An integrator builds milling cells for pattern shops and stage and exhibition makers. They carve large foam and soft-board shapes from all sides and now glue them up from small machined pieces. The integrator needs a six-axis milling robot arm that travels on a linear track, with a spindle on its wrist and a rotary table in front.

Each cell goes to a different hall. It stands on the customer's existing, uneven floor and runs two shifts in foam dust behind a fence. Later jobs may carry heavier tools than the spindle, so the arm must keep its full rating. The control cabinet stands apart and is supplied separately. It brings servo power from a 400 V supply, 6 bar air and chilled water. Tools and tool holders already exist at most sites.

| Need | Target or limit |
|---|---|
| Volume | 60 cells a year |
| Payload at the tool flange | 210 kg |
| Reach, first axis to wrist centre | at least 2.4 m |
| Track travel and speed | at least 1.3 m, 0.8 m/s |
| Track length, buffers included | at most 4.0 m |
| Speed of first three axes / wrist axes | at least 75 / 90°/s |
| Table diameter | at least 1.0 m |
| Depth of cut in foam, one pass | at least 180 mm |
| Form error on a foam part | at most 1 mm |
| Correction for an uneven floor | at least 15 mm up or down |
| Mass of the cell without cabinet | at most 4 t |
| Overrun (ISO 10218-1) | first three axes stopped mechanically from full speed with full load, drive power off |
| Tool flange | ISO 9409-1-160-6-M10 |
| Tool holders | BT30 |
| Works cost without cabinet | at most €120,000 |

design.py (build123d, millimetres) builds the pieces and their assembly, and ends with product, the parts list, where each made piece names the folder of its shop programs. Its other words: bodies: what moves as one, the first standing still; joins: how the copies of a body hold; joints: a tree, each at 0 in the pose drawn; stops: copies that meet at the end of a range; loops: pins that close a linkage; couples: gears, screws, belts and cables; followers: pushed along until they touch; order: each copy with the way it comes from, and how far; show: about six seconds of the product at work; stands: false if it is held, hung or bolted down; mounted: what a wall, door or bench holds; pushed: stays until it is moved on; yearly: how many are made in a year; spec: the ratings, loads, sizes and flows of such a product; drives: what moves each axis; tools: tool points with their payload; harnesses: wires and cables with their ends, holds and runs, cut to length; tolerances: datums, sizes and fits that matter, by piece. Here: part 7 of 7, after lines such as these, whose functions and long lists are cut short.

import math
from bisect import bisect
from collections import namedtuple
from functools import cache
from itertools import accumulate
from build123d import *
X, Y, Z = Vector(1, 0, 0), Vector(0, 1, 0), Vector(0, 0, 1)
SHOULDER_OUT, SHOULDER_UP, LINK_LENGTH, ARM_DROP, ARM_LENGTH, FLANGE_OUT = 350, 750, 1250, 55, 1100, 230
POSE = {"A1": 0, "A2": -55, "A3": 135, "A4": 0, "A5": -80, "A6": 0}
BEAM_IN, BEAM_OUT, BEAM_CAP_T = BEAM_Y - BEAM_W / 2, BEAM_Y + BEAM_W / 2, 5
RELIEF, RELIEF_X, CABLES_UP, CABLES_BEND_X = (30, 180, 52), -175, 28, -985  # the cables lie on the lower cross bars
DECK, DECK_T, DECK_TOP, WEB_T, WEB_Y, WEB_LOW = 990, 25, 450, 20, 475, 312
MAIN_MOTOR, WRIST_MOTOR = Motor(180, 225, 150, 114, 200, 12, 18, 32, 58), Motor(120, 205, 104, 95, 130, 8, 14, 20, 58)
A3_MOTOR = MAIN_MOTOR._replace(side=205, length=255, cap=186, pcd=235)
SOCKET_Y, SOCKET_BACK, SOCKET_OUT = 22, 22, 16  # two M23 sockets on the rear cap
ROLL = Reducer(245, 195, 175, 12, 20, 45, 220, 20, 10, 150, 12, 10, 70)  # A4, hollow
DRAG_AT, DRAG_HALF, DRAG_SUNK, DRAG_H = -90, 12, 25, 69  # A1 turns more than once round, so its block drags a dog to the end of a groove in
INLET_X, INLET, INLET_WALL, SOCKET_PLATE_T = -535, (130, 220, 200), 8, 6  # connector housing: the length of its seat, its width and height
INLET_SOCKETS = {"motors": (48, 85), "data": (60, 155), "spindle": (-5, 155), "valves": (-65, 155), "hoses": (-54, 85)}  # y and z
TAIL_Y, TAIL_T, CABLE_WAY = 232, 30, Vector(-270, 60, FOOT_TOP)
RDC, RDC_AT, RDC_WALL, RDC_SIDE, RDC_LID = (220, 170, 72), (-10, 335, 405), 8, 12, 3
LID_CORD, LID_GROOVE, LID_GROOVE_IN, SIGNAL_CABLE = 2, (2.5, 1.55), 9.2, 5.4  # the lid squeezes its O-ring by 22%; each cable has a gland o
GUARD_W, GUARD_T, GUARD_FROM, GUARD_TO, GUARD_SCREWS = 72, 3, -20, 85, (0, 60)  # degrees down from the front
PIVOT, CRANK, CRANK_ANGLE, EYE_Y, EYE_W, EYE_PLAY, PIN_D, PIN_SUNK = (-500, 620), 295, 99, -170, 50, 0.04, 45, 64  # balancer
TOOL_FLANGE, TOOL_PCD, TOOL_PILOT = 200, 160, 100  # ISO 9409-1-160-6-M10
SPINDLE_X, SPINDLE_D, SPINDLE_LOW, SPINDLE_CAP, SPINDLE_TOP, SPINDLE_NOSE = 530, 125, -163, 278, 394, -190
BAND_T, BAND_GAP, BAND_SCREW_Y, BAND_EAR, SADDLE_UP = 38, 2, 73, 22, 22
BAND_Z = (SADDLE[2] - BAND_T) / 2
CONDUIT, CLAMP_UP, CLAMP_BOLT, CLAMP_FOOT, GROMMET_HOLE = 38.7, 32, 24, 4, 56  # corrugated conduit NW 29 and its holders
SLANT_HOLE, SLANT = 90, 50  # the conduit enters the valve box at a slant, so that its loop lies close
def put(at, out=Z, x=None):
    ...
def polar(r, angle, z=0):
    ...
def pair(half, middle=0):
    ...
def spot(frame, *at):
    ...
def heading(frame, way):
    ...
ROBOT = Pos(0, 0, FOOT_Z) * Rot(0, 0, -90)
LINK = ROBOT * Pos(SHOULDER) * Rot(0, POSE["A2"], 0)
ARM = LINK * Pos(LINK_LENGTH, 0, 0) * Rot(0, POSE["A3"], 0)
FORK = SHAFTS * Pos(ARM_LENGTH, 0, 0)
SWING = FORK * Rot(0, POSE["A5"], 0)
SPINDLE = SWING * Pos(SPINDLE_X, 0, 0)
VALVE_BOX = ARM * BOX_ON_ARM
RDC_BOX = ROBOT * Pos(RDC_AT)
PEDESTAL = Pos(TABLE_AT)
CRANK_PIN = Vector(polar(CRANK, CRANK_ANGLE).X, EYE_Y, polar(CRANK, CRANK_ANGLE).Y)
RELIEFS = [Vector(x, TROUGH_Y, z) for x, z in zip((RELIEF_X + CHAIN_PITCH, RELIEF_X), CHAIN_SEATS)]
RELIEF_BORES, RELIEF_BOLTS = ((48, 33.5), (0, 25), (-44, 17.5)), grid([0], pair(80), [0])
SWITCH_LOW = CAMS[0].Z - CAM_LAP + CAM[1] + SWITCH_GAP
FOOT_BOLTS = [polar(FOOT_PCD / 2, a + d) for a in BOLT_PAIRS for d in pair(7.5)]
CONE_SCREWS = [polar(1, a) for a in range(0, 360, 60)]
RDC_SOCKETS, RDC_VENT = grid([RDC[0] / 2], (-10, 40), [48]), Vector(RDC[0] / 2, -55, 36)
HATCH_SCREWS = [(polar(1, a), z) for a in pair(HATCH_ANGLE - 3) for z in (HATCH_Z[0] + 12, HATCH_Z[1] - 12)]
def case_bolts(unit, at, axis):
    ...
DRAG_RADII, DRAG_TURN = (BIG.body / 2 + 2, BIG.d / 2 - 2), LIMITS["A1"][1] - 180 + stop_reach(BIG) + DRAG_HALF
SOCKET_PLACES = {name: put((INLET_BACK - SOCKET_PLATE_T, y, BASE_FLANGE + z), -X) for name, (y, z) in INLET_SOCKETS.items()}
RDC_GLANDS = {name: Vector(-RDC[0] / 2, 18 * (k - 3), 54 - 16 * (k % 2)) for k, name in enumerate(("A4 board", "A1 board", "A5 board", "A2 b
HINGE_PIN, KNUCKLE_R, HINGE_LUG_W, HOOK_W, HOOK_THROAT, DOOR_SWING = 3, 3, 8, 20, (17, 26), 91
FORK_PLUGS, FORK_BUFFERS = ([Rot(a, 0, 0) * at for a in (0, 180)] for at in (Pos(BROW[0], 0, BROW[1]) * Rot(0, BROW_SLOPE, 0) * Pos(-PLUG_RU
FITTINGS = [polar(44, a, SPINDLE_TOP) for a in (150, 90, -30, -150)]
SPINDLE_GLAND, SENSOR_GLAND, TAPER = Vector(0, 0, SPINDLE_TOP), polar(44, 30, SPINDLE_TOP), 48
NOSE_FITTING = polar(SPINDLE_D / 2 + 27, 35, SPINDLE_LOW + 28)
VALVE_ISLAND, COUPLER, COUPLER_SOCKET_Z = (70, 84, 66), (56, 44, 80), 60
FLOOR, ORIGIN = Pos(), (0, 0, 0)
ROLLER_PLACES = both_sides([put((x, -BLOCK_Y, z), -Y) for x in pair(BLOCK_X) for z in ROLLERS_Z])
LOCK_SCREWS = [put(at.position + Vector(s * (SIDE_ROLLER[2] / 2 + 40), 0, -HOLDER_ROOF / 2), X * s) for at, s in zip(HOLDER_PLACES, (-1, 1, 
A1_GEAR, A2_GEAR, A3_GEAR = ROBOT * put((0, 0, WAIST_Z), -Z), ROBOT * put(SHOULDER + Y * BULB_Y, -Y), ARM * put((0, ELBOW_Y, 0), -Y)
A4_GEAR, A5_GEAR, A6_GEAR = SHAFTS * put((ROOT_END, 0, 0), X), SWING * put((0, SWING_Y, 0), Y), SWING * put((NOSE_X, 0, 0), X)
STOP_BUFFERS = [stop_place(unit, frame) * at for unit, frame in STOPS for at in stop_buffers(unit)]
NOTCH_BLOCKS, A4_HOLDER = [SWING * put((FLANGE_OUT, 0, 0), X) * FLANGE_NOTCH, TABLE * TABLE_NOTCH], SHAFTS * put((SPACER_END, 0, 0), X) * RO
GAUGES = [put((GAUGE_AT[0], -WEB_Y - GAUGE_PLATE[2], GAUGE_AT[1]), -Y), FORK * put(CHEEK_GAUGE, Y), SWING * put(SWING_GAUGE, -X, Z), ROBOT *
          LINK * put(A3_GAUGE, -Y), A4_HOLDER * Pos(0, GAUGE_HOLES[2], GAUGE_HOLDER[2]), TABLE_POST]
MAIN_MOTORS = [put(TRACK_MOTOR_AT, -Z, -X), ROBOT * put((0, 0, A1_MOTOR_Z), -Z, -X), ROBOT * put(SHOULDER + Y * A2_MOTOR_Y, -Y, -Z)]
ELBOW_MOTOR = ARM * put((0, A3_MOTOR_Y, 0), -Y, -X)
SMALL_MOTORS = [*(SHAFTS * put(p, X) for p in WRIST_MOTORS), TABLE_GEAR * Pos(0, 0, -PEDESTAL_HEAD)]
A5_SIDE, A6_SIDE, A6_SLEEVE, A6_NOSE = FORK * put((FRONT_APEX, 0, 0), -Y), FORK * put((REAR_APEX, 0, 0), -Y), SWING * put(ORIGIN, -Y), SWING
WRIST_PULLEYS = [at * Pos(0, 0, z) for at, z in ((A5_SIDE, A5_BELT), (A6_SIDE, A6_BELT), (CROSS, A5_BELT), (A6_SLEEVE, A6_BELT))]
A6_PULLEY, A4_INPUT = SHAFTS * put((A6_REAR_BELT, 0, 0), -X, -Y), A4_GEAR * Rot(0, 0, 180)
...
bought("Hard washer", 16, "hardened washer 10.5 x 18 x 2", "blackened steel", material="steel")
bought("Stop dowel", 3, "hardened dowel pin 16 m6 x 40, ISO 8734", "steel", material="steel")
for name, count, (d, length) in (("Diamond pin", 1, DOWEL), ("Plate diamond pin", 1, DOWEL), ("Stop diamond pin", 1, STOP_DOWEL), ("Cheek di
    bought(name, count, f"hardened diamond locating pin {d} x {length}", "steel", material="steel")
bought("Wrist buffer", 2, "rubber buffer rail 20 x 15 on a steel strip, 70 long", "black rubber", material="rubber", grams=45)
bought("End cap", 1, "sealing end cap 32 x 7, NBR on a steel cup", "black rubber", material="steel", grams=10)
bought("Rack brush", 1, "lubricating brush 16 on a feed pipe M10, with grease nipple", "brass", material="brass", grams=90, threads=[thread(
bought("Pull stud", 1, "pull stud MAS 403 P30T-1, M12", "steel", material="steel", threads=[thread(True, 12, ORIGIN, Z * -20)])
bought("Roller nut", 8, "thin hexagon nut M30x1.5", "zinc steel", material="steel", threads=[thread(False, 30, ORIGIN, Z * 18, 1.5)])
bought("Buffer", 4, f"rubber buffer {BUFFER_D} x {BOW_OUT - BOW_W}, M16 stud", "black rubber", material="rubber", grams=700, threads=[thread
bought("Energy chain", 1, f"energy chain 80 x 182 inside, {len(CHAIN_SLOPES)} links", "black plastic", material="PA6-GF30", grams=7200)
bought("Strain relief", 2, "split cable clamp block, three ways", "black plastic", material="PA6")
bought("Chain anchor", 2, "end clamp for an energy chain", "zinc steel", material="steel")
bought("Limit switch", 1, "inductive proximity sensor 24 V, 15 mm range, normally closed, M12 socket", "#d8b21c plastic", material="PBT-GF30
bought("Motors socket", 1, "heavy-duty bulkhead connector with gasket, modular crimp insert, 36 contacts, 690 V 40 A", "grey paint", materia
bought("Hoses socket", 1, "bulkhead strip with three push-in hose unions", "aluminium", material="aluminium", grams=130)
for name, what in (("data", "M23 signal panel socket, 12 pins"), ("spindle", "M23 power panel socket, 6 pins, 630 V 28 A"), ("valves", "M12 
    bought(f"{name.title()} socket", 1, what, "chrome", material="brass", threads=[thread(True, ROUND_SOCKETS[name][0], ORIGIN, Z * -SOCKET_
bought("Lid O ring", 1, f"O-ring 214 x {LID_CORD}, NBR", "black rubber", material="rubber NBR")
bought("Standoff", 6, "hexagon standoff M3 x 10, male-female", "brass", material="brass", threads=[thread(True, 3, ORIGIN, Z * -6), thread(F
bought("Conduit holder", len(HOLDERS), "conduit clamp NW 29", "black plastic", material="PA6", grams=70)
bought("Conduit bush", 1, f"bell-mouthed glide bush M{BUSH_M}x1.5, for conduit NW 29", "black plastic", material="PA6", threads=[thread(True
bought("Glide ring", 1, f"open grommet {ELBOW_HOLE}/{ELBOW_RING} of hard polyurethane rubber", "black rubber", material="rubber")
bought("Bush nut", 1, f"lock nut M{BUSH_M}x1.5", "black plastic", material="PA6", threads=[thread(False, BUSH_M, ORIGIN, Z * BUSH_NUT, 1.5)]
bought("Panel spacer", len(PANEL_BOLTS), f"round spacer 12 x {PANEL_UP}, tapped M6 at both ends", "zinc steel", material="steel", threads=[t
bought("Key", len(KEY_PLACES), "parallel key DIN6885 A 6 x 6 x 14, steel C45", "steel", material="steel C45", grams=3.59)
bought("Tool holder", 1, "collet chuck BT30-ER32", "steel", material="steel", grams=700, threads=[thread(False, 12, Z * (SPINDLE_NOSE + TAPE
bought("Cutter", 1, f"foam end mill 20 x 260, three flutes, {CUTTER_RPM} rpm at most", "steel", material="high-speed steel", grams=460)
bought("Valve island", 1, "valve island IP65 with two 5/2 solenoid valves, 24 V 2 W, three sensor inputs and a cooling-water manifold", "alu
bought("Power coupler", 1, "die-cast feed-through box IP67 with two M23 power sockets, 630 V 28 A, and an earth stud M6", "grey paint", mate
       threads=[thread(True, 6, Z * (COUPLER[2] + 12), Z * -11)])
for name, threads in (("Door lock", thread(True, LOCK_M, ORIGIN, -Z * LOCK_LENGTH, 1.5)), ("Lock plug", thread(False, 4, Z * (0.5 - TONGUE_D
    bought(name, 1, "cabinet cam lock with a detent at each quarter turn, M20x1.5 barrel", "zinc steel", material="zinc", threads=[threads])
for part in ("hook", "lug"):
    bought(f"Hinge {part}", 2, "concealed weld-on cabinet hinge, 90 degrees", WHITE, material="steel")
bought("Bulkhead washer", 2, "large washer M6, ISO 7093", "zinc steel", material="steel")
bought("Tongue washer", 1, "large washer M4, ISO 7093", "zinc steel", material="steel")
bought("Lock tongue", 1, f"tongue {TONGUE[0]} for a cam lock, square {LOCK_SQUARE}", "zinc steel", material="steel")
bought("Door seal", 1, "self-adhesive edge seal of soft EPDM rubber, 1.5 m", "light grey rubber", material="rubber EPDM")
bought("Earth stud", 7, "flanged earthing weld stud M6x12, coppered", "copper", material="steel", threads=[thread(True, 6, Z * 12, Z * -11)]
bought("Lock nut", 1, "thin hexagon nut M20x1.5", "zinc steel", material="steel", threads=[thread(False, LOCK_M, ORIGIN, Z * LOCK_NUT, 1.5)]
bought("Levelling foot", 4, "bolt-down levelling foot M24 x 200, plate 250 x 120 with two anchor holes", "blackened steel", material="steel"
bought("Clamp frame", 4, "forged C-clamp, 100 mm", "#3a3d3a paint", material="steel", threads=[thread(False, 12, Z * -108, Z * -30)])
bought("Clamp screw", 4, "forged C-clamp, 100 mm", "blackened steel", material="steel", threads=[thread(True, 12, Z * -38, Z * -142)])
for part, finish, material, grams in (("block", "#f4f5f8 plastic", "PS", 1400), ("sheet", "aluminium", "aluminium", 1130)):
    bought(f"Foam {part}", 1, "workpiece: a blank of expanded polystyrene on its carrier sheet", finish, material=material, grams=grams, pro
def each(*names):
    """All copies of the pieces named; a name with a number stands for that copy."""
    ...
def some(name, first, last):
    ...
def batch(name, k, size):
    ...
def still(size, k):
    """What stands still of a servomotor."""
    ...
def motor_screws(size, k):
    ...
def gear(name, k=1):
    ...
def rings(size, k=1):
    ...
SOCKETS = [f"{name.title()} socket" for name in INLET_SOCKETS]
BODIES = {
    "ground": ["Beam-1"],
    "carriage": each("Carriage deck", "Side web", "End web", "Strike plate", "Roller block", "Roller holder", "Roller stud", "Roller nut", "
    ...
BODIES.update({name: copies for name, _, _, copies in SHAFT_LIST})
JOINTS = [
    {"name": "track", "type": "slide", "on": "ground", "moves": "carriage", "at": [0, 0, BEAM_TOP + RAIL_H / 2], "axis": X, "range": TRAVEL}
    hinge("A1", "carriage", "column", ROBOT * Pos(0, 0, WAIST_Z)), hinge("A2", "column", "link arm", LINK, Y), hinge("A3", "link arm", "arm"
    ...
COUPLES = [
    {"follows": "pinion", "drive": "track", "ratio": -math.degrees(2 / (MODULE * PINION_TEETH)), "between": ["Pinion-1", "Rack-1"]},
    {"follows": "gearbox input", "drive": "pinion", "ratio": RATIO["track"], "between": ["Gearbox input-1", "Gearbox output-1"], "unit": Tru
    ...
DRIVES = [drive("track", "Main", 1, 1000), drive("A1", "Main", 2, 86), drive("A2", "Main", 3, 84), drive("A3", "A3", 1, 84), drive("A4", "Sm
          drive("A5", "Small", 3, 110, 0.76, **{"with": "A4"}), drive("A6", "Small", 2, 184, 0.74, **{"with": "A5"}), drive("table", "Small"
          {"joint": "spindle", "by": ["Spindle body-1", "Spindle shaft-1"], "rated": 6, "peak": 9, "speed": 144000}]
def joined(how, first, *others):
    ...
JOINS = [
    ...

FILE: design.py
    ["A4 tube-1", "A4 reducer input-1", "press"], ["Cross shaft-1", "Flat reducer input-1", "press"], ["Nose bevel shaft-1", "A6 reducer input-1", "press"],
    *joined("press", "Fork-1", "Outer ring 6008", "Outer ring 6914-1", "Outer ring 32004"), *joined("press", "Swing housing-1", "Inner ring 6914-1", "Outer ring 32907", "Outer ring 6004", "Nose seal"),
    *([seat_of, seal, "press"] for seat_of, seal in zip(each("Side retainer", "Sleeve retainer", "Thrust ring"), each("Side seal", "Sleeve seal", "Tube seal"))), ["A5 shaft-1", "Shaft spacer-1", "glue"],
    *([case, dowel, "press"] for case, dowel in zip(each("Main reducer case", "A3 reducer case", "A3 reducer case"), each("Stop dowel", "Stop diamond pin"))), ["A4 tube pulley-1", "Inner ring 6914-2", "press"],
    ["Arm-1", "Outer ring 6914-2", "press"], ["Column-1", "Balancer pin-1", "press"], ["Link arm-1", "Balancer pin-2", "press"], ["Tool flange-1", "Dowel-1", "press"],
    *joined("press", "Fork-1", "Outer ring 6804-3", "End cap", "Cheek dowel", "Cheek diamond pin"), *joined("press", "Rack ledge-1", *some("Dowel", 2, 3)), *joined("press", "Arm-1", "Dowel-4", "Plate diamond pin"),
    *joined("press", "Flat reducer output-2", "Dowel-5", "Diamond pin"), *joined("press", "Carriage deck-1", "Foot dowel-1", "Foot diamond pin-1"), *joined("press", "Riser head-1", "Foot dowel-2", "Foot diamond pin-2"),
    ["Waist cone-1", "Cone grommet-1", "snap"], ["Inlet housing-1", "Inlet grommet-1", "snap"], ["Column-1", "Waist grommet-1", "snap"],
    ["Hub cover-1", "Link grommet-1", "snap"], ["Elbow cover-1", "Glide ring-1", "snap"], *joined("snap", "Valve box-1", "Box grommet"),
    *joined("weld", "Valve box-1", "Hinge hook", "Keeper", "Earth stud-1"), *joined("weld", "Box door-1", "Hinge lug", "Earth stud-2"), ["Valve box-1", "Door seal-1", "glue"],
    *joined("clamp", "Spindle body-1", "Clamp band"),
    ["Spindle gripper-1", "Pull stud-1", "clamp"], ["Tool holder-1", "Cutter-1", "clamp"],
    ["Work plate-1", "Table top-1", "rests"],  # it is held down by four C-clamps
]


# ---------------------------------------------------------------- order of assembly

def first(*names):
    return {"put": each(*names)}


def step(way, travel, *names):
    return {"put": each(*names), "from": way, "travel": travel}


def led(name, *path):
    return {"put": [name], "path": list(path)}


def from_the_side(name, way, travel, outs):
    """Screws of a ring that come in under something, and then go down their holes."""
    return [led(copy, way * travel, out.normalized() * 250) for copy, out in zip(each(name), outs)]


def singly(ways, travel, name):
    return [step(way, travel, copy) for way, copy in zip(ways, each(name))]


def group(name, *steps):
    return {"group": name, "steps": list(steps)}


def belt_on(name):
    return {"put": [name], "in_place": "wound"}


def motor_on(way, size, k):
    return step(way, 300, *still(size, k), f"{size} motor rotor-{k}"), step(way, 55, *motor_screws(size, k))


def holder_on(k):
    out = heading(HOLDERS[k - 1], Z)
    return step(out, 10, f"Conduit holder-{k}"), step(out, 22, *batch("Holder screw", k, 2))


def shaft_set(name, at, shaft, size, k, key, spacer):
    """A bevel shaft with a bearing pushed on from each end, then the gear's spacer and key."""
    out = heading(at, Z)
    return group(name, first(shaft), step(-out, 60, *rings(size, 2 * k - 1)), step(out, 80, *rings(size, 2 * k)), step(-out, 45, spacer), step(heading(at, X), 10, key))


def sealed_on(way, travel, carrier, seal):
    """A shaft seal is pressed into its carrier, and both go over the shaft on a fitting sleeve."""
    name = seal.lower().replace("-", " ")
    return group(name, first(carrier), step(way, 15, seal)), step(way, travel, f"@{name}")


def pulley_on(k, pulley, key):
    """A pulley of the wrist's belts, with its key and set screw."""
    at = WRIST_PULLEYS[k - 1]
    return step(heading(at, X), 10, key), step(-LEFT, 60, pulley), step(heading(at, Y), 30, f"Set screw-{k + 4}")


def stop_on(way, block, k, dowels, *screws):
    cups = each("Stop buffer", "A3 stop buffer")
    buffers = [step(heading(STOP_BUFFERS[n - 1], Z), travel, copy) for n in (2 * k - 1, 2 * k) for copy, travel in ((cups[n - 1], 12), (f"Stop buffer screw-{n}", 100))]
    return step(way, 80, *dowels), group(f"A{k} stop", first(block), *buffers), step(way, 80, f"@A{k} stop"), step(way, 120, *screws)

def belt_motor_on(k):
    """The pulley goes through the plate into its belt; the motor is then slid outward until the belt sounds right at its port."""
    name = f"belt motor {k}"
    return (group(name, first(*still("Small", k), f"Small motor rotor-{k}"), step(AHEAD, 40, f"Motor pulley-{k}"), step(heading(SET_SCREWS[k + 1], Z), 12, f"Set screw-{k + 2}")),
            step(-AHEAD, 90, f"@{name}"), step(-AHEAD, 40, *motor_screws("Small", k)))


LEFT, AHEAD, NOSE, BOX_OUT = heading(ROBOT, Y), heading(ARM, X), heading(SWING, X), heading(VALVE_BOX, Z)
ORDER = [
    group("beam", first("Beam-1"), step(-Y, 50, "Cross member"), step(-Y, 50, "Beam-2"), step(Z, 100, "Drip pan"), step(Z, 100, "Rack ledge"), step(Y, 50, "Trough arm", "Earth stud-3", *batch("Foot lug", 1, 4)),
          step(-Y, 50, *batch("Foot lug", 2, 4), "Notch post"), step(Z, 50, "Rail seat"), step(Z, 15, "Earth stud-4", "Earth stud-6"), step(-X, 20, *batch("Beam cap", 1, 2)), step(X, 20, *batch("Beam cap", 2, 2))),
    first("Floor plate"), step(Z, 30, "Levelling stud"), step(Z, 90, *batch("Levelling nut", 1, 16)), step(Z, 100, "@beam"), step(Z, 50, *batch("Levelling nut", 2, 16)),
    step(Z, 60, "Rack"), step(Z, 60, "Rack screw"), step(Z, 60, *some("Dowel", 2, 3)), step(Z, 40, "Rail"), step(Z, 60, "Rail bolt"),
    group("carriage", first("Carriage deck"), step(-Z, 40, "Roller block"), step(-Z, 240, "Side web"), step(-Z, 240, "End web"), step(X, 40, "Drive shelf"), step(-Z, 40, "Strike plate"),
          step(Y, 40, "Chain bracket"), step(-X, 40, "Strike post"), *singly([-X, X, X, -X], 40, "Roller holder"),
          *(step(-heading(at, Z), 95, f"Roller stud-{k + 1}", f"Roller ring-{k + 1}") for k, at in enumerate(ROLLER_PLACES)), step(-Y, 30, *batch("Roller nut", 1, 4)), step(Y, 30, *batch("Roller nut", 2, 4)),
          *(step(-Z, 60, f"Side roller stud-{k}", f"Side roller ring-{k}") for k in range(1, 5)), step(Z, 25, "Side roller nut"), *singly([heading(at, Z) for at in LOCK_SCREWS], 40, "Stud lock screw"),
          step(-Y, 40, "Gauge plate"), step(-Y, 35, "Gauge plate screw", "Gauge cartridge-1"), step(Y, 40, "Limit switch"), step(Y, 40, "Switch screw"),
          step(-Z, 40, "Rack brush", "Track nut frame"), *motor_on(Z, "Main", 1), step(-Z, 35, "Track pulley"), step(-Y, 30, "Set screw-2")),
    step(X, 1950, "@carriage"),
    group("gearbox", first("Gearbox case", "Gearbox output", "Gearbox input"), step(-Z, 45, "Pinion")), step(Z, 150, "@gearbox"), step(Z, 45, "Gearbox bolt"),
    led("Gearbox pulley-1", -Z * 32, Y * 30, -Z * 58, X * 300, Z * 300), led("Set screw-1", Y * 40, -Z * 90, X * 300, Z * 300), belt_on("Track belt-1"),
    step(Z, 60, "End bow"), step(Z, 70, "Bow bolt"), *singly([-X, -X, X, X], 80, "Buffer"), *singly([X, X, -X, -X], 25, "Buffer nut"),
    *(s for k in (1, 2) for s in (group(f"trough {k}", first(f"Trough-{k}"), step(-Y, 20, f"Earth stud-{2 * k + 3}")), step(Y, 300, f"@trough {k}"))),
    *(step(out, 15, f"Earth nut-{k}") for k, (_, out) in enumerate(FRAME_STUDS, 4)),
    step(Z, 20, "Trough screw"), step(Z, 40, "Limit cam"), step(Y, 20, "Cam screw"),
    group("riser", first("Riser foot"), step(Z, 40, "Riser shell"), step(Z, 40, "Riser head")), step(Z, 30, "Foot dowel-1", "Foot diamond pin-1"), step(Z, 100, "@riser"),
    step(Z, 30, "Foot dowel-2", "Foot diamond pin-2"), *from_the_side("Riser screw", Z, 60, FOOT_BOLTS),
    belt_on("Energy chain-1"), step(Z, 150, "Chain anchor", "Strain relief"), step(Z, 150, "Chain screw", "Relief screw"), step(-Z, 15, "Trough nut"),
    group("cone", first("Waist cone"), step(Z, 20, "Conduit tray"), step(-Z, 20, "Tray screw"), step(heading(CONE_GLAND, Z), 20, "Cone grommet")),
    group("waist", first("Column"), *holder_on(1), step(Z, 50, "Waist grommet"), group("A1 gear", first(*gear("Main")), belt_on("Main O ring-1")), step(-Z, 40, "@A1 gear"), step(-Z, 70, *batch("Main case screw", 1, 22)),
          *stop_on(-Z, "Main stop block-1", 1, ["Stop dowel-1"], *batch("Main stop screw", 1, 2)), step(Z, 35, "Gauge cartridge-4"), step(LEFT, 240, "Gauge cartridge-5"), step(LEFT, 160, "Balancer pin-1"),
          group("base", first("Base"), group("dog", first("Dog keeper"), step(heading(ROBOT, polar(-1, DRAG_AT)), 30, "Drag dog")), step(Z, 60, "@dog"),
                step(Z, 60, "Dog keeper screw"), step(Z, 220, "@cone"), *singly([heading(ROBOT, out) for out in CONE_SCREWS], 16, "Cone screw")), step(-Z, 120, "@base"), step(-Z, 70, *batch("Output screw", 1, 16))),
    step(Z, 100, "@waist"), *from_the_side("Base bolt", Z, 95, [heading(ROBOT, p) for p in FOOT_BOLTS]),
    group("inlet", first("Inlet housing"), step(heading(INLET_GLAND, Z), 20, "Inlet grommet")), step(Y, 200, "@inlet"), step(Z, 30, "Inlet screw"), *motor_on(Z, "Main", 2), step(Z, 20, "Oil plug-1"),
    group("A2 gear", first(*gear("Main", 2)), belt_on("Main O ring-2")), step(-LEFT, 40, "@A2 gear"), step(-LEFT, 70, *batch("Main case screw", 2, 22)), *motor_on(LEFT, "Main", 3),
    *stop_on(-LEFT, "Main stop block-2", 2, ["Stop dowel-2"], *batch("Main stop screw", 2, 2)), step(-LEFT, 110, "Guard band"), *singly([heading(A2_GEAR, polar(1, -a)) for a in GUARD_SCREWS], 16, "Guard screw"),
    step(Z, 40, "Resolver box"), step(Z, 80, "Resolver box screw", "Standoff"), step(Z, 70, "Resolver board"), step(Z, 60, "Board screw"), step(heading(ROBOT, X), 15, "Panel socket", "Vent plug"),
    step(heading(ROBOT, -X), 20, "Cable gland"),
    group("pocket", first("Pocket stand"), step(Z, 20, "Right fork pocket")), step(Z, 30, "@pocket"), step(Z, 100, *some("Pocket bolt", 4, 5)),
    group("link", first("Link arm"), step(LEFT, 125, "Balancer pin-2")), step(-LEFT, 60, "@link"),
    step(-LEFT, 10, *some("Output washer", 1, 16)), step(-LEFT, 70, *batch("Output screw", 2, 16)), step(-LEFT, 60, "Balancer cylinder", "Balancer rod"), step(-LEFT, 20, "Pin cap"), step(-LEFT, 35, "Pin bolt"),
    group("arm", first("Arm"), group("A3 gear", first(*gear("A3")), belt_on("A3 O ring-1")), step(-LEFT, 270, "@A3 gear"), step(-LEFT, 60, "A3 case screw"), *motor_on(LEFT, "A3", 1),
          *stop_on(-LEFT, "A3 stop block", 3, ["Stop dowel-3", "Stop diamond pin"], "A3 stop screw"), step(-AHEAD, 20, "Dowel-4", "Plate diamond pin"),
          step(AHEAD, 20, "Arm spacer"), step(AHEAD, 20, "Wrist root"), step(AHEAD, 25, *some("Hard washer", 1, 10)), step(AHEAD, 170, "Root screw"), step(LEFT, 20, "Window cover"), step(LEFT, 20, "Window screw")),
    step(LEFT, 40, "@arm"), step(-LEFT, 10, *some("Output washer", 17, 28)), step(-LEFT, 70, *some("Output screw", 33, 44)), step(-LEFT, 40, "Hub cover", "Elbow cover", "Gauge cartridge-6"), step(-LEFT, 20, "Link cover screw", "Link grommet", "Glide ring"),
    shaft_set("nose shaft", A6_NOSE, "Nose bevel shaft-1", "6004", 1, "Key-15", "Gear spacer-3"), shaft_set("sleeve", A6_SLEEVE, "Bevel sleeve", "32907", 1, "Key-13", "Sleeve spacer"),
    group("swing", first("Swing housing"), step(LEFT, 130, "Sleeve bevel gear"), step(-LEFT, 80, "@sleeve"), step(-LEFT, 40, "Sleeve shim"),
          *sealed_on(-LEFT, 40, "Sleeve retainer-1", "Sleeve seal-1"), step(-LEFT, 15, "Trunnion screw"),
          step(-LEFT, 50, "Needle bearing HK2016"), step(-LEFT, 35, "Cross seal"), step(LEFT, 110, "Bevel gear-4"), step(NOSE, 160, "@nose shaft"), step(NOSE, 80, "Nose seal"), led("Key-16", LEFT * 8, NOSE * 60),
          group("cross shaft", first("Cross shaft"), step(AHEAD, 10, "Key-11")), step(LEFT, 230, "@cross shaft"),
          group("A5 gear", first(*gear("Flat")), belt_on("Wrist O ring-2")),
          step(LEFT, 60, "@A5 gear"), step(LEFT, 45, *batch("Wrist case screw", 2, 20)),
          group("A6 gear", first(*gear("A6")), belt_on("A6 O ring-1")), step(NOSE, 60, "@A6 gear"), step(NOSE, 40, "A6 case screw"), step(-NOSE, 35, "Gauge cartridge-3"),
          step(-NOSE, 30, *some("Oil plug", 2, 3)), step(NOSE, 20, "Tool flange"), step(NOSE, 35, "Flange screw", "Dowel-1"), step(LEFT, 20, "Notch block-1"), step(LEFT, 30, *batch("Notch screw", 1, 2))),
    shaft_set("A5 side shaft", A5_SIDE, "Long bevel shaft-1", "32004", 1, "Key-7", "Gear spacer-1"), shaft_set("A6 side shaft", A6_SIDE, "Short bevel shaft", "32004", 2, "Key-9", "Gear spacer-2"),
    group("long shafts", first("A6 tube"), step(AHEAD, 75, *rings("6008")), step(AHEAD, 60, "Tube spacer"), step(AHEAD, 20, *rings("6804")), step(AHEAD, 10, "Spacer seal"),
          group("A5 shaft", first("A5 shaft"), step(-AHEAD, 165, *rings("6804", 2)), step(-LEFT, 10, "Key-5"), step(-AHEAD, 35, "Coupling")), step(-AHEAD, 1250, "@A5 shaft"),
          step(AHEAD, 175, "Shaft spacer"), step(-LEFT, 10, "Key-4", "Key-6")),
    group("wrist", first("Fork"), *(s for name, places in (("Filler cap", FORK_PLUGS), ("Wrist buffer", FORK_BUFFERS)) for s in singly([heading(FORK * at, Z) for at in places], 20, name)),
          *(step(heading(FORK * at, Z), 25, *batch("Wrist buffer screw", k, 2)) for k, at in enumerate(FORK_BUFFERS, 1)), step(LEFT, 20, "Cheek dowel", "Cheek diamond pin"),
          # Each warm gear is held in its chamber through the open side, and its shaft slides into it up to the spacer
          led("Bevel gear-3", LEFT * 40, AHEAD * 45, LEFT * 130), step(LEFT, 170, "Bevel gear-1"), step(-LEFT, 90, "@A5 side shaft"), step(-LEFT, 90, "@A6 side shaft"),
          step(-LEFT, 70, "Side shim"), *(s for k in (1, 2) for s in sealed_on(-LEFT, 70, f"Side retainer-{k}", f"Side seal-{k}")), step(-LEFT, 20, "Retainer screw"),
          led("Tube bevel gear-1", LEFT * 15, AHEAD * 58, LEFT * 130), step(LEFT, 150, "Bevel gear-2"),
          step(-AHEAD, 260, "@long shafts"), *sealed_on(-AHEAD, 1020, "Thrust ring-1", "Tube seal-1"), step(AHEAD, 30, *rings("6804", 3)), step(AHEAD, 20, "End cap"),
          step(LEFT, 30, *rings("6914")), step(LEFT, 120, "@swing"), step(LEFT, 20, "Cheek"), step(-LEFT, 110, *some("Hard washer", 11, 16)), step(-LEFT, 230, "Cheek screw"), step(LEFT, 20, "Wrist cap"),
          step(LEFT, 45, "Cap screw", "Gauge cartridge-2"), *pulley_on(2, "Wrist pulley-2", "Key-10"), *pulley_on(4, "Sleeve pulley", "Key-14"), belt_on("A6 belt-1"),
          *pulley_on(1, "Wrist pulley-1", "Key-8"), *pulley_on(3, "Cross pulley", "Key-12"), belt_on("A5 belt-1"),
          step(-LEFT, 50, "Idler post"), *(step(-LEFT, 50, f"Idler hub-{k}", f"Idler ring-{k}") for k in (1, 2)), step(-LEFT, 70, "Short idler screw", "Long idler screw"),
          step(-LEFT, 65, "Belt cover"), step(-LEFT, 70, "Belt cover screw"),
          group("A4 tube", first("A4 tube"), step(-AHEAD, 60, "Needle bearing HK4020"), step(-LEFT, 10, "Key-1", "Key-2"), step(AHEAD, 80, *gear("A4")),
                step(heading(A4_INPUT, Y), 12, "Set screw-10"), belt_on("Wrist O ring-1")),
          step(-AHEAD, 1010, "@A4 tube"), step(-AHEAD, 80, "Fork screw"), step(-LEFT, 8, "Key-3")),
    group("A4 pulley", first("A4 tube pulley"), step(AHEAD, 25, *rings("6914", 2))), step(-AHEAD, 80, "@A4 pulley"), step(-AHEAD, 60, "Bulkhead washer"), step(-AHEAD, 70, "Bulkhead screw"),
    # The wrist plugs into the arm, and comes out again once the A6 tube's pulley is slid off its end
    step(AHEAD, 970, "@wrist"), *from_the_side("Wrist case screw", AHEAD, 36, [heading(A4_GEAR, p) for p in case_bolts(ROLL, ORIGIN, Z)]),
    step(-AHEAD, 45, "A6 tube pulley"), step(heading(A6_PULLEY, Y), 12, "Set screw-9"), step(heading(A4_HOLDER, Z), 20, "Gauge holder"),
    step(heading(A4_HOLDER, Z), 35, "Gauge holder screw", "Gauge cartridge-7"),
    belt_on("Rear belt-1"), belt_on("Rear belt-2"), group("motor plate", first("Motor plate"), step(AHEAD, 20, "Wrist nut frame")), step(-AHEAD, 30, "@motor plate"), step(-AHEAD, 45, "Motor plate screw"),
    *belt_motor_on(1), *belt_motor_on(2), *motor_on(-AHEAD, "Small", 3), step(-LEFT, 25, "Belt port plug"),
    *(s for k in (2, 3, 4, 5, 6, 9, 10) for s in holder_on(k)),
    step(BOX_OUT, 40, "Box bracket"), step(BOX_OUT, 30, *some("Box screw", 1, 2)), *holder_on(7),
    group("box", first("Valve box"), step(LEFT, 20, "Keeper"), step(-LEFT, 20, "Earth stud-1"), step(-LEFT, 20, "Earth nut-1"), step(BOX_OUT, 190, "Panel spacer"), step(-BOX_OUT, 20, *batch("Panel screw", 1, 4)),
          step(heading(BOX_BUSH, Z), 20, "Conduit bush"), led("Bush nut-1", heading(BOX_BUSH, -Z) * 20, BOX_OUT * 170)),
    step(BOX_OUT, 20, "@box"), step(BOX_OUT, 30, *some("Box screw", 3, 4), "Bracket screw"),
    group("panel", first("Box panel"), step(BOX_OUT, 20, "Valve island", "Power coupler"), step(BOX_OUT, 90, "Unit screw", "Earth nut-3"), *holder_on(11)),
    step(BOX_OUT, 170, "@panel"), step(BOX_OUT, 30, *batch("Panel screw", 2, 4)), step(heading(BOX_GLAND, Z), 15, "Box grommet"),
    step(NOSE, 30, "Spindle adapter"), step(NOSE, 55, "Adapter screw"), group("saddle", first("Saddle plate"), step(NOSE, 20, "Cradle"), step(-NOSE, 50, *some("Saddle screw", 5, 8))),
    step(NOSE, 20, "@saddle"), step(NOSE, 50, *some("Saddle screw", 1, 4)), step(NOSE, 80, "Spindle body", "Spindle cap", "Spindle shaft", "Spindle gripper"),
    step(NOSE, 80, "Clamp band"), step(NOSE, 60, "Band screw"), step(-LEFT, 20, "Holder plate"), step(-LEFT, 25, "Holder plate screw"), *holder_on(8),
    group("sockets", first("Socket plate"), step(Y, 20, *SOCKETS), step(Y, 20, "Socket screw")), step(Y, 30, "@sockets"), step(Y, 20, "Socket plate screw"),
    group("tool", first("Tool holder"), step(-Z, 55, "Cutter"), step(Z, 25, "Pull stud")), step(-Z, 80, "@tool"),
    step(Z, 10, "Lid O ring"), step(Z, 20, "Resolver lid"), step(Z, 15, "Lid screw"), step(LEFT, 40, "Left fork pocket"), step(LEFT, 30, *some("Pocket bolt", 1, 3)),
    group("door", first("Box door"), step(-BOX_OUT, 40, "Hinge hook", "Hinge lug"), step(-BOX_OUT, 20, "Earth stud-2"), step(-BOX_OUT, 20, "Earth nut-2"), step(BOX_OUT, 45, "Door lock", "Lock plug"),
          step(-BOX_OUT, 40, "Lock nut"), step(-BOX_OUT, 10, "Lock tongue"), step(-BOX_OUT, 10, "Tongue washer"), step(-BOX_OUT, 15, "Tongue screw")),
    led("@door", heading(VALVE_BOX, X) * 32, -LEFT * 2, BOX_OUT * 60), belt_on("Door seal-1"),
    group("table", first("Table base"), step(Z, 20, "Pedestal shell"), step(Z, 20, "Pedestal head"), step(Z, 20, "Gauge post"), step(-Z, 110, "Levelling foot"), step(Z, 90, "Foot nut"),
          group("table gear", first(*gear("Flat", 2)), belt_on("Wrist O ring-3"), step(Z, 25, "Dowel-5", "Diamond pin")), step(Z, 30, "@table gear"), step(Z, 45, *batch("Wrist case screw", 3, 20)), *motor_on(-Z, "Small", 4),
          step(X, 20, "Pedestal hatch"), *singly([out for out, _ in HATCH_SCREWS], 15, "Hatch screw"),
          step(heading(GAUGES[7], Z), 35, "Gauge cartridge-8"),
          group("table top", first("Table top"), step(-Z, 20, "Notch block-2"), step(-Z, 30, *batch("Notch screw", 2, 2))), step(Z, 45, "@table top"), step(Z, 40, "Table screw"), step(Z, 20, "Work plate"),
          *(step(heading(at, X), 90, f"Clamp frame-{k + 1}", f"Clamp screw-{k + 1}") for k, at in enumerate(CLAMP_PLACES)),
          step(Z, 20, "Foam sheet", "Foam block"), step(Z, 25, "Strap stud"), step(Z, 80, "Strap"), step(Z, 60, "Strap nut")),
    step(-Y, 600, "@table"),
]


# ---------------------------------------------------------------- wiring
# The cabinet is left out. Its rails, and what they reach:
#   600 V DC link, eight servo inverters: 18 A at standstill (45 peak) to the track and A1 to A3 on 4 mm2, 6 A (16 peak) to A4 to A6 and the table on 0.75 mm2
#   24 V, 8 A, switched brake outputs: 1 A to each motor's spring brake, on two cores of its power cable
#   24 V, 0.5 A, and RS-485: the resolver board, which reads angles and winding temperatures of A1 to A6; those of track and table go to the cabinet
#   380 V spindle inverter: 13 A on 4 mm2, over the sealed coupler in the valve box; it trips on the winding's thermistor and on the chiller's flow switch
#   24 V, 1 A, inputs and outputs: two solenoid valves, the track's limit switch, and the spindle's three sensors: it starts only when clamped, and unclamps only at rest
#   6 bar air goes by hose 6x4; the chiller's 3 l/min go by hoses 10x8 to the valve box and 8x6 from there, and lose 1 bar on the way
# Each rail has its breaker or fuse in the cabinet, and each inverter watches its current. Every power cable brings earth to its motor; the coupler passes it on to the studs of the valve box and its door.
# The track's frame has a 10 mm2 earth conductor of its own from the cabinet, and a strap to each trough. Screens end all round in the plugs' shells and in the resolver box's glands.
# The stop buttons on cabinet and pendant, and the limit switch, drop the contactors of all inverters and of the brake rail.

DATA_NETS = ("+24V", "GND", "LINE_A", "LINE_B")
# M12 plugs and sockets after IEC 60947-5-2: supply on pin 1, 0 V on pin 3, signals on the others
PANEL_NETS = [("SENSE_5V", "NOTCH_B", "GND", "NOTCH_A"), ("SENSE_5V", "PROBE_OK", "GND", "PROBE")]
SENSOR_NETS = ("IO_24V", "RELEASED", "IO_0V", "CLAMPED", "STANDSTILL")
VALVE_NETS = (*SENSOR_NETS, "UNCLAMP", "SEAL_AIR")
COLOURS = ("white", "brown", "green", "yellow", "grey", "pink", "blue", "red")
SUPPLY_HOSES, SPINDLE_HOSES = (6, 10, 10), (8, 8, 6, 6)  # air, water in and out; water in and out, air to unclamp and to clamp


def resolver_nets(k):
    """Four twisted pairs: excitation, sine, cosine, and the winding's temperature sensor."""
    return "EXC_P", "EXC_N", f"SIN{k}", "BIAS", f"COS{k}", "BIAS", f"TEMP{k}", "GND"


def signal_cable(start, end, nets, first_pin=1):
    cores = [[net, str(first_pin + k), str(1 + k), colour, 0.1] for k, (net, colour) in enumerate(zip(nets, COLOURS))]
    return {"kind": f"{len(nets)}x0.14 screened robot cable", "d": SIGNAL_CABLE if len(nets) > 6 or nets is DATA_NETS else 5, "from": start, "to": end, "cores": cores}


def power_cable(start, end, name, amps, first_pin=1, brake=True):
    """Three phases and earth, and a pair for the brake, or else for the winding's thermistor.
    They follow the M23 5+PE insert: U on 1, V on 2, the leading earth contact in the third place, the pair on 4 and 5, W on 6."""
    area, d = (4, 12) if amps > 6 else (0.75, 8)
    cores = [(f"{name}_U", "brown", amps), (f"{name}_V", "black", amps), ("PE", "green-yellow", 0)]
    cores += [(f"{name}_BRAKE", "red 0.75 mm2", 1), ("BRAKE_0V", "blue 0.75 mm2", 1)] if brake else [("PTC_A", "red 0.75 mm2", 0.01), ("PTC_B", "blue 0.75 mm2", 0.01)]
    cores += [(f"{name}_W", "grey", amps)]
    return {"kind": f"{len(cores)}x{area} screened robot cable 600 V", "d": d, "from": start, "to": end,
            "cores": [[net, str(first_pin + k), str(1 + k), colour, load] for k, (net, colour, load) in enumerate(cores)]}


def hose(start, end, d=6):
    return {"kind": f"blue PU hose {d}x{d - 2}", "d": d, "from": start, "to": end}


def end(copy, by, frame, at, out, **ways):
    return {"on": copy, "by": by, "at": spot(frame, Vector(at)), "out": heading(frame, out), **{k: heading(frame, v) if isinstance(v, Vector) else v for k, v in ways.items()}}


def motor_ends(name, size, k, **ways):
    m, places = {"Main": (MAIN_MOTOR, MAIN_MOTORS), "A3": (A3_MOTOR, [ELBOW_MOTOR]), "Small": (WRIST_MOTOR, SMALL_MOTORS)}[size]
    at = places[k - 1]
    return {f"{name} {kind}": end(f"{size} motor case-{k}", plug, at, (m.cap / 2 + SOCKET_OUT, y, SOCKET_BACK - m.length), X, keyed=f"coded insert, marked {name}", **ways)
            for (kind, plug), y in zip((("power", "M23 6"), ("resolver", "M23 12")), pair(SOCKET_Y))}


def inlet_end(name, by, **ways):
    return end(f"{name.title()} socket-1", by, ROBOT, spot(SOCKET_PLACES[name], 0, 0, SOCKET_OUT), -X, **ways)


def inlet_backs():
    """Inside the housing, the arm's cables are crimped into the sockets, and its hoses pushed into the unions."""
    return {f"{name} in": end(f"{name.title()} socket-1", "fitting" if name == "hoses" else "lead", ROBOT, spot(at, 0, 0, -SOCKET_PLATE_T), X, **({"row": Y, "pitch": 24} if name == "hoses" else {}))
            for name, at in SOCKET_PLACES.items()}


def board_end(k, **ways):
    return {"board": "Resolver board-1", "ref": f"J{k}", "keyed": "numbered sleeve", **ways}


def frame_ring(k, way):
    at, out = FRAME_STUDS[k]
    return end(f"Earth stud-{k + 3}", "ring M6", FLOOR, at + out, way, row=out)


def holder(k):
    return {"by": f"Conduit holder-{k}", "at": spot(HOLDERS[k - 1], 0, 0, CLAMP_UP), "along": heading(HOLDERS[k - 1], X)}


def gland(copy, at):
    return {"by": copy, "at": spot(at, 0, 0, 5), "along": heading(at, Z)}


def fork(frame, at, along):
    return {"at": spot(frame, *at), "along": heading(frame, Vector(along).normalized())}


def past(frame, *points):
    return [list(spot(frame, *p)) for p in points]


def conduit(*via):
    return {"via": list(via), "cover": "conduit 29"}


def tied(*via):
    return {"via": list(via), "cover": "ties"}


def sleeved(*via):
    return {"via": list(via), "cover": "braid"}


def to_motor(start, name, power, resolver, *points):
    return [start, power, *points, f"{name} power"], [start, resolver, *points, f"{name} resolver"]


def through_chain(name, lane, ends, forks, runs, cables):
    """A harness from the cabinet along the trough and through one lane of the energy chain."""
    fixed, moving = (p + Vector(0, RELIEF_BORES[lane][0], CABLES_UP) for p in RELIEFS)
    length = round(fixed.X + moving.X - 2 * CABLES_BEND_X + math.pi * (moving.Z - fixed.Z) / 2)
    return {"name": name, "after": "Socket plate screw-4", "ends": {"cabinet": {"by": "open", "at": fixed + X * 1300 - Z * 10, "out": -X}, **ends},
            "holds": {"fixed": {"by": "Strain relief-1", "at": fixed, "along": -X}, "moving": {"by": "Strain relief-2", "at": moving, "along": -X}, **forks},
            "runs": [tied("cabinet", 1305, "fixed"), {"via": ["fixed", length, "moving"], "chain": True}, *runs], "cables": cables}


def box_ends(s):
    """The coupler's and the valve island's ports toward the inlet (-1) or the spindle (1)."""
    face = s * VALVE_ISLAND[0] / 2
    return {"coupler": end("Power coupler-1", "M23 6", POWER_COUPLER, (s * (COUPLER[0] / 2 + SOCKET_OUT), 0, COUPLER_SOCKET_Z), X * s, keyed="pins toward the inlet, sockets toward the spindle"),
            "valves": end("Valve island-1", f"M12 {8 if s < 0 else 5}", VALVES, (face, 10.5, 54), X * s),
            "manifold": end("Valve island-1", "fitting", VALVES, (face, 0, 24), X * s, row=Y, pitch=16 if s > 0 else 26)}


CHAIN_CABLES = [("4x4", 13)] * 3 + [("24x0.75", 15)]  # one each for A1 to A3, one for the wrist and the brakes: the chain bends none under 7.9 diameters
GLAND_LENGTHS = [(110, 160), (115, 120), (125, 150), (140, 120), (155, 150), (175, 120), (195, 125)]  # outside and inside the resolver box
HARNESSES = [
    through_chain("Robot supply", 0, {"motors": inlet_end("motors", "heavy-duty", exit=-Z, row=Y), "data": inlet_end("data", "M23 12")},
                  {"y": fork(FLOOR, (63, 786, 825), Z)},
                  [tied("moving", 530, *past(FLOOR, (15, 740, 555)), "y"), tied("y", 245, "motors"), ["y", 380, *past(FLOOR, (62, 826, 1070)), "data"]],
                  [*({"kind": f"{cores} screened chain cable 600 V", "d": d, "from": "cabinet", "to": "motors"} for cores, d in CHAIN_CABLES), signal_cable("cabinet", "data", DATA_NETS)]),
    through_chain("Spindle supply", 1, {"spindle": inlet_end("spindle", "M23 6"), "valves": inlet_end("valves", "M12 8"), "hoses": inlet_end("hoses", "fitting", row=Y, pitch=24)},
                  {"y": fork(FLOOR, (-25, 806, 835), Z)},
                  [tied("moving", 495, *past(FLOOR, (-50, 690, 570)), "y"), ["y", 380, *past(FLOOR, (-8, 846, 1050)), "spindle"], ["y", 390, *past(FLOOR, (-58, 826, 1070)), "valves"], ["y", 305, "hoses"]],
                  [power_cable("cabinet", "spindle", "SPINDLE", 13, brake=False), signal_cable("cabinet", "valves", VALVE_NETS, 7), *(hose("cabinet", "hoses", d) for d in SUPPLY_HOSES)]),
    through_chain("Track", 2, {**motor_ends("E1", "Main", 1), "limit": end("Limit switch-1", "M12 4", FLOOR, (20, WEB_Y + 36, SWITCH_LOW + 20), X)},
                  {"y": fork(FLOOR, (250, 560, 462), X), "motor": fork(FLOOR, (490, 270, 540), -Y)},
                  [["moving", 445, "y"], ["y", 390, *past(FLOOR, (310, 545, 400), (200, 520, 345)), "limit"], ["y", 455, *past(FLOOR, (440, 470, 490)), "motor"], *to_motor("motor", "E1", 240, 200)],
                  [power_cable("cabinet", "E1 power", "E1", 18), signal_cable("cabinet", "E1 resolver", resolver_nets(7), 7), signal_cable("cabinet", "limit", ("+24V", "LIMIT", "GND"), 15)]),
    {"name": "Arm", "after": "Box grommet-1",
     "ends": {**inlet_backs(), "data": board_end(1, fitted_in_place=True), **{f"A{k} board": board_end(k + 1, fitted_in_place=True) for k in range(1, 7)},
              **motor_ends("A1", "Main", 2), **motor_ends("A2", "Main", 3, exit=Z), **motor_ends("A3", "A3", 1),
              **motor_ends("A4", "Small", 1, exit=Z), **motor_ends("A5", "Small", 3, exit=Z), **motor_ends("A6", "Small", 2, exit=Z),
              **box_ends(-1)},
     "holds": {"waist": gland("Waist grommet-1", WAIST_GLAND), "hub": gland("Link grommet-1", HUB_GLAND), "box": gland("Box grommet-1", BOX_GLAND * Rot(0, SLANT, 0) * Pos(0, 0, 22)),
               "cone": gland("Cone grommet-1", CONE_GLAND), "inlet": fork(INLET_GLAND, (0, 0, -25), Z), **{f"c{k}": holder(k) for k in (*range(1, 8), 9, 10)},
               "foot": fork(ROBOT, CABLE_WAY + Z * 45, Z), "channel": fork(ROBOT, (-40, 148, 455), X), "tail": fork(ROBOT, (-220, 250, 450), Y), "neck": fork(ROBOT, (300, 160, 500), (1, 0, 1)),
               **{f"{name} gland": gland(f"Cable gland-{k}", RDC_BOX * put(p, -X)) for k, (name, p) in enumerate(RDC_GLANDS.items(), 1)},
               "side": fork(ARM, (-150, 175, 100), (-1, 0, -0.4)), "rear": fork(ARM, (-270, 150, -20), (-1, 0, -0.5)),
               "inside": fork(BOX_GLAND * Rot(0, SLANT, 0), (0, 0, -35), -Z)},
     "runs": [*([f"{name} in", length, "inlet"] for name, length in zip(INLET_SOCKETS, (195, 185, 170, 190, 195))), tied("inlet", 75, "cone"),
              sleeved("cone", 1220, *past(ROBOT, (-300, 110, 100), (-170, 290, 62), (30, 335, 62), (120, 295, 155), (30, 305, 250), (-170, 240, 250)), "waist"), tied("waist", 40, "foot"),
              *to_motor("foot", "A1", 250, 235), tied("foot", 360, *past(ROBOT, (-200, 110, 550)), "channel"), tied("channel", 360, *past(ROBOT, (140, 156, 465)), "neck"), *to_motor("neck", "A2", 205, 220),
              tied("channel", 245, *past(ROBOT, (-170, 165, 450)), "tail"),
              *(["tail", outside, f"{name} gland", inside, name] for name, (outside, inside) in zip(RDC_GLANDS, GLAND_LENGTHS)),
              conduit("foot", 965, *past(ROBOT, (-210, -10, 530), (-135, -110, 470), (-150, -250, 440), (-260, -330, 520), (-250, -420, 625)), "c2"),
              conduit("c2", 620, *past(ROBOT, (120, -520, 680), (290, -520, 740)), "hub"),
              # Up inside the link arm, and out through the glide ring in the elbow's cover, where it turns freely
              conduit("hub", 2040, *past(LINK, (90, -200, 0), (700, -260, 0), (1130, -260, 0), (1225, -290, 0)), *past(ARM, (20, -400, 30), (150, -420, 110), (250, -240, 115)), "c6"), conduit("c6", 550, *past(ARM, (200, 150, 135), (0, 180, 125)), "side"),
              *to_motor("side", "A3", 325, 340, *past(ARM, (-260, 260, 40))), tied("side", 180, "rear"), *to_motor("rear", "A4", 220, 245), *to_motor("rear", "A5", 220, 210), *to_motor("rear", "A6", 290, 260),
              conduit("tail", 345, *past(ROBOT, (-195, 360, 390)), "c1"),
              conduit("c1", 365, "c9", 408, "c10", 690, *past(ROBOT, (280, -330, 385), (150, -540, 410)), "c3"),
              conduit("c3", 950, *past(ROBOT, (130, -610, 780), (400, -480, 880)), "c4"), conduit("c4", 474, "c5"),
              conduit("c5", 920, *past(ARM, (50, -365, -130), (35, -340, 20), (110, -305, 140), (165, -200, 190)), "c7"),
              conduit("c7", 1040, *past(ARM, (145, 230, 180), (40, 400, 160), (-90, 400, 130), (-240, 310, 120), (-370, 170, 150)), "box"), ["box", 62, "inside"],
              ["inside", 96, "coupler"], ["inside", 175, "valves"], ["inside", 215, "manifold"]],
     "cables": [*(power_cable("motors in", f"A{k} power", f"A{k}", 18 if k < 4 else 6, 6 * k - 5) for k in range(1, 7)), signal_cable("data in", "data", DATA_NETS),
                *(signal_cable(f"A{k} board", f"A{k} resolver", resolver_nets(k)) for k in range(1, 7)), power_cable("spindle in", "coupler", "SPINDLE", 13, brake=False),
                signal_cable("valves in", "valves", VALVE_NETS), *(hose("hoses in", "manifold", d) for d in SUPPLY_HOSES)]},
    {"name": "Spindle", "after": "Holder screw-16",
     "ends": {**box_ends(1), "sensors": end("Spindle cap-1", "lead", SPINDLE, SENSOR_GLAND + Z * 20, Z),
              "motor": end("Spindle cap-1", "lead", SPINDLE, SPINDLE_GLAND + Z * 20, Z), "nose": end("Spindle body-1", "fitting", SPINDLE, NOSE_FITTING + Z * 20, Z),
              **{f"port {k}": end("Spindle cap-1", "fitting", SPINDLE, p + Z * 20, Z) for k, p in enumerate(FITTINGS, 1)}},
     "holds": {"c11": holder(11), "c8": holder(8), "top": fork(SPINDLE, (20, -115, 420), (-0.2, 0.3, 1)),
               "tape": {"by": "tape", "on": "Spindle body-1", **fork(SPINDLE, polar(SPINDLE_D / 2 + 3, 35, 260), Z)}},
     "runs": [["coupler", 245, *past(VALVE_BOX, (-14, 80, 100)), "c11"], ["valves", 280, *past(VALVE_BOX, (-22, 50, 105)), "c11"], tied("manifold", 310, *past(VALVE_BOX, (-24, 40, 90)), "c11"),
              # A bight behind the box's panel is the retractor: it pays out 560 through the bush as A4 and A6 wind the conduit on, and springs back as they unwind it
              conduit("c11", 2935, *past(VALVE_BOX, (-310, 126, 50), (-428, 0, 50), (-310, -126, 55), (-120, -75, 60), (-15, -30, 62), (40, -30, 62)),
                      *past(SPINDLE, (-380, -170, 680), (-480, -380, 400), (-660, -500, 170), (-560, -370, 70), (-280, -190, 40)), "c8"),
              conduit("c8", 470, *past(SPINDLE, (75, -135, 220)), "top"),
              ["top", 200, *past(SPINDLE, (-8, -60, 495)), "motor"], *(["top", round(240 + p.Y, -1), *past(SPINDLE, (p.X / 2, p.Y / 2 - 55, 510)), f"port {k}"] for k, p in enumerate(FITTINGS, 1)),
              ["top", 275, *past(SPINDLE, (12, -85, 490), (30, -15, 492)), "sensors"], ["top", 420, *past(SPINDLE, (15, -60, 500), (55, 35, 440)), "tape", 385, *past(SPINDLE, polar(92, 35, BAND_Z + SADDLE_UP)), "nose"]],
     "cables": [power_cable("coupler", "motor", "SPINDLE", 13, brake=False), signal_cable("valves", "sensors", SENSOR_NETS), hose("manifold", "nose"),
                *(hose("manifold", f"port {k}", d) for k, d in enumerate(SPINDLE_HOSES, 1))]},
    *({"name": name, "after": "Panel socket-2", "ends": {"board": board_end(8 + k), "socket": end(f"Panel socket-{k + 1}", "lead", RDC_BOX, RDC_SOCKETS[k] - X * RDC_SIDE, -X)}, "runs": [["board", 45, "socket"]],
       "wires": [[net, f"board.{n}", f"socket.{n}", f"AWG24 {colour}", 0.05] for n, (net, colour) in enumerate(zip(PANEL_NETS[k], COLOURS), 1)]} for k, name in enumerate(("Mastering", "Probe"))),
    {"name": "Earth", "ends": {name: end(copy, "ring M6", VALVE_BOX, p + out, X, row=out) for name, copy, (p, out) in zip(("box", "door", "coupler"), each(*some("Earth stud", 1, 2), "Power coupler"), EARTH_POINTS)},
     "runs": [["coupler", 185, *past(VALVE_BOX, (-165, 95, 150)), "box"], ["box", 210, *past(VALVE_BOX, (-130, 110, 160)), "door"]],
     "wires": [["PE", a, b, "4 mm2 green-yellow flex"] for a, b in (("coupler.1", "box.1"), ("box.1", "door.1"))]},
    {"name": "Track earth", "ends": {"cabinet": {"by": "open", "at": Vector(FRAME_STUDS[0][0].X + 220, BEAM_OUT + 10, 5), "out": -X}, "beam": frame_ring(0, X)},
     "runs": [["cabinet", 290, "beam"]], "wires": [["PE", "cabinet.1", "beam.1", "10 mm2 green-yellow flex"]]},
    *({"name": f"Trough {k} earth", "ends": {"beam": frame_ring(2 * k - 1, X), "trough": frame_ring(2 * k, -X)},
       "runs": [["beam", 205, "trough"]], "wires": [["PE", "beam.1", "trough.1", "10 mm2 green-yellow flex"]]} for k in (1, 2)),

    {"name": "Table", "after": "Small motor screw-16", "ends": {**motor_ends("E2", "Small", 4, exit=-Z), "cabinet": {"by": "open", "at": spot(PEDESTAL, -450, 0, 10), "out": X}},
     "holds": {"y": fork(PEDESTAL, (95, 0, 170), Z)}, "runs": [["cabinet", 605, *past(PEDESTAL, (-200, 0, 25), (20, 0, 75)), "y"], *to_motor("y", "E2", 180, 180)],
     "cables": [power_cable("cabinet", "E2 power", "E2", 6), signal_cable("cabinet", "E2 resolver", resolver_nets(8), 7)]},
]


def pose(x, y, z, lean=0):
    """Joint values that put the wrist centre at x, y, z of the robot's frame, with the flange dipped by lean."""
    reach, rise, forearm = math.hypot(x, y) - SHOULDER_OUT, z - SHOULDER_UP, math.hypot(ARM_LENGTH, ARM_DROP)
    span = math.hypot(reach, rise)
    a2 = -math.degrees(math.atan2(rise, reach) + math.acos((LINK_LENGTH ** 2 + span ** 2 - forearm ** 2) / (2 * LINK_LENGTH * span)))
    a3 = 180 - math.degrees(math.acos((LINK_LENGTH ** 2 + forearm ** 2 - span ** 2) / (2 * LINK_LENGTH * forearm)) + math.atan2(ARM_DROP, ARM_LENGTH))
    return {"A1": round(math.degrees(math.atan2(y, x)), 1), "A2": round(a2 - POSE["A2"], 1), "A3": round(a3 - POSE["A3"], 1), "A5": round(lean - a2 - a3 - POSE["A5"], 1)}


REST = {"track": 0, **dict.fromkeys(POSE, 0)}
product = {
    "name": "Six-axis milling robot on a linear track, with rotary table",
    "yearly": 60,
    "pieces": PIECES, "bodies": BODIES, "joins": JOINS, "joints": JOINTS, "couples": COUPLES, "drives": DRIVES, "order": ORDER, "harnesses": HARNESSES,
    "loops": [{"between": ["balancer rod", "link arm"], "at": spot(LINK, CRANK_PIN - Y * (EYE_W / 2)), "axis": LEFT}],
    "stops": [{"joint": "door", "at": DOOR_SWING, "between": ["Box door-1", "Hinge hook-1"]}, *({"joint": "drag dog", "at": a, "between": ["Drag dog-1", "Base-1"]} for a in pair(DRAG_TURN))],
    "followers": [{"joint": "drag dog", "between": ["Drag dog-1", "Stop buffer-1", "Stop buffer-2"], "pushed": True}],
    "tools": [{"on": "Tool flange-1", "at": spot(SWING, FLANGE_OUT, 0, 0), "payload_kg": 210}],
    "tolerances": {"together": [["Rack", "Rack ledge"]]},  # the rack is screwed down against its lip, then reamed with the ledge and pinned
    "stands": False, "mounted": each("Floor plate", "Levelling foot"),  # track and table are anchored to the floor
    "show": [
        {"move": {**pose(1560, 0, 760), "spindle": 720}, "seconds": 0.8},
        {"move": {**pose(1455, 0, 480), "spindle": 1440}, "seconds": 0.7},
        {"move": {"table": 180, "spindle": 3240}, "seconds": 1.5},
        {"move": {**pose(1560, 0, 1100), "spindle": 3960}, "seconds": 0.7},
        {"move": {**pose(1250, 150, 1000, -15), "track": -450, "A4": 35, "A6": -50, "spindle": 5040}, "seconds": 1.5},
        {"move": {**pose(1250, -150, 900), "track": 350, "A4": 0, "A6": 0, "table": 360, "spindle": 6120}, "seconds": 1.3},
        {"move": {**REST, "spindle": 6480}, "seconds": 0.5},
    ],
    "spec": {"grams": 3_300_000,
             "mates": [["Tool flange-1", f"PCD {TOOL_PCD}"]], "loads": [{"on": "Tool flange-1", "newtons": 2060, "way": -Z}]},
}
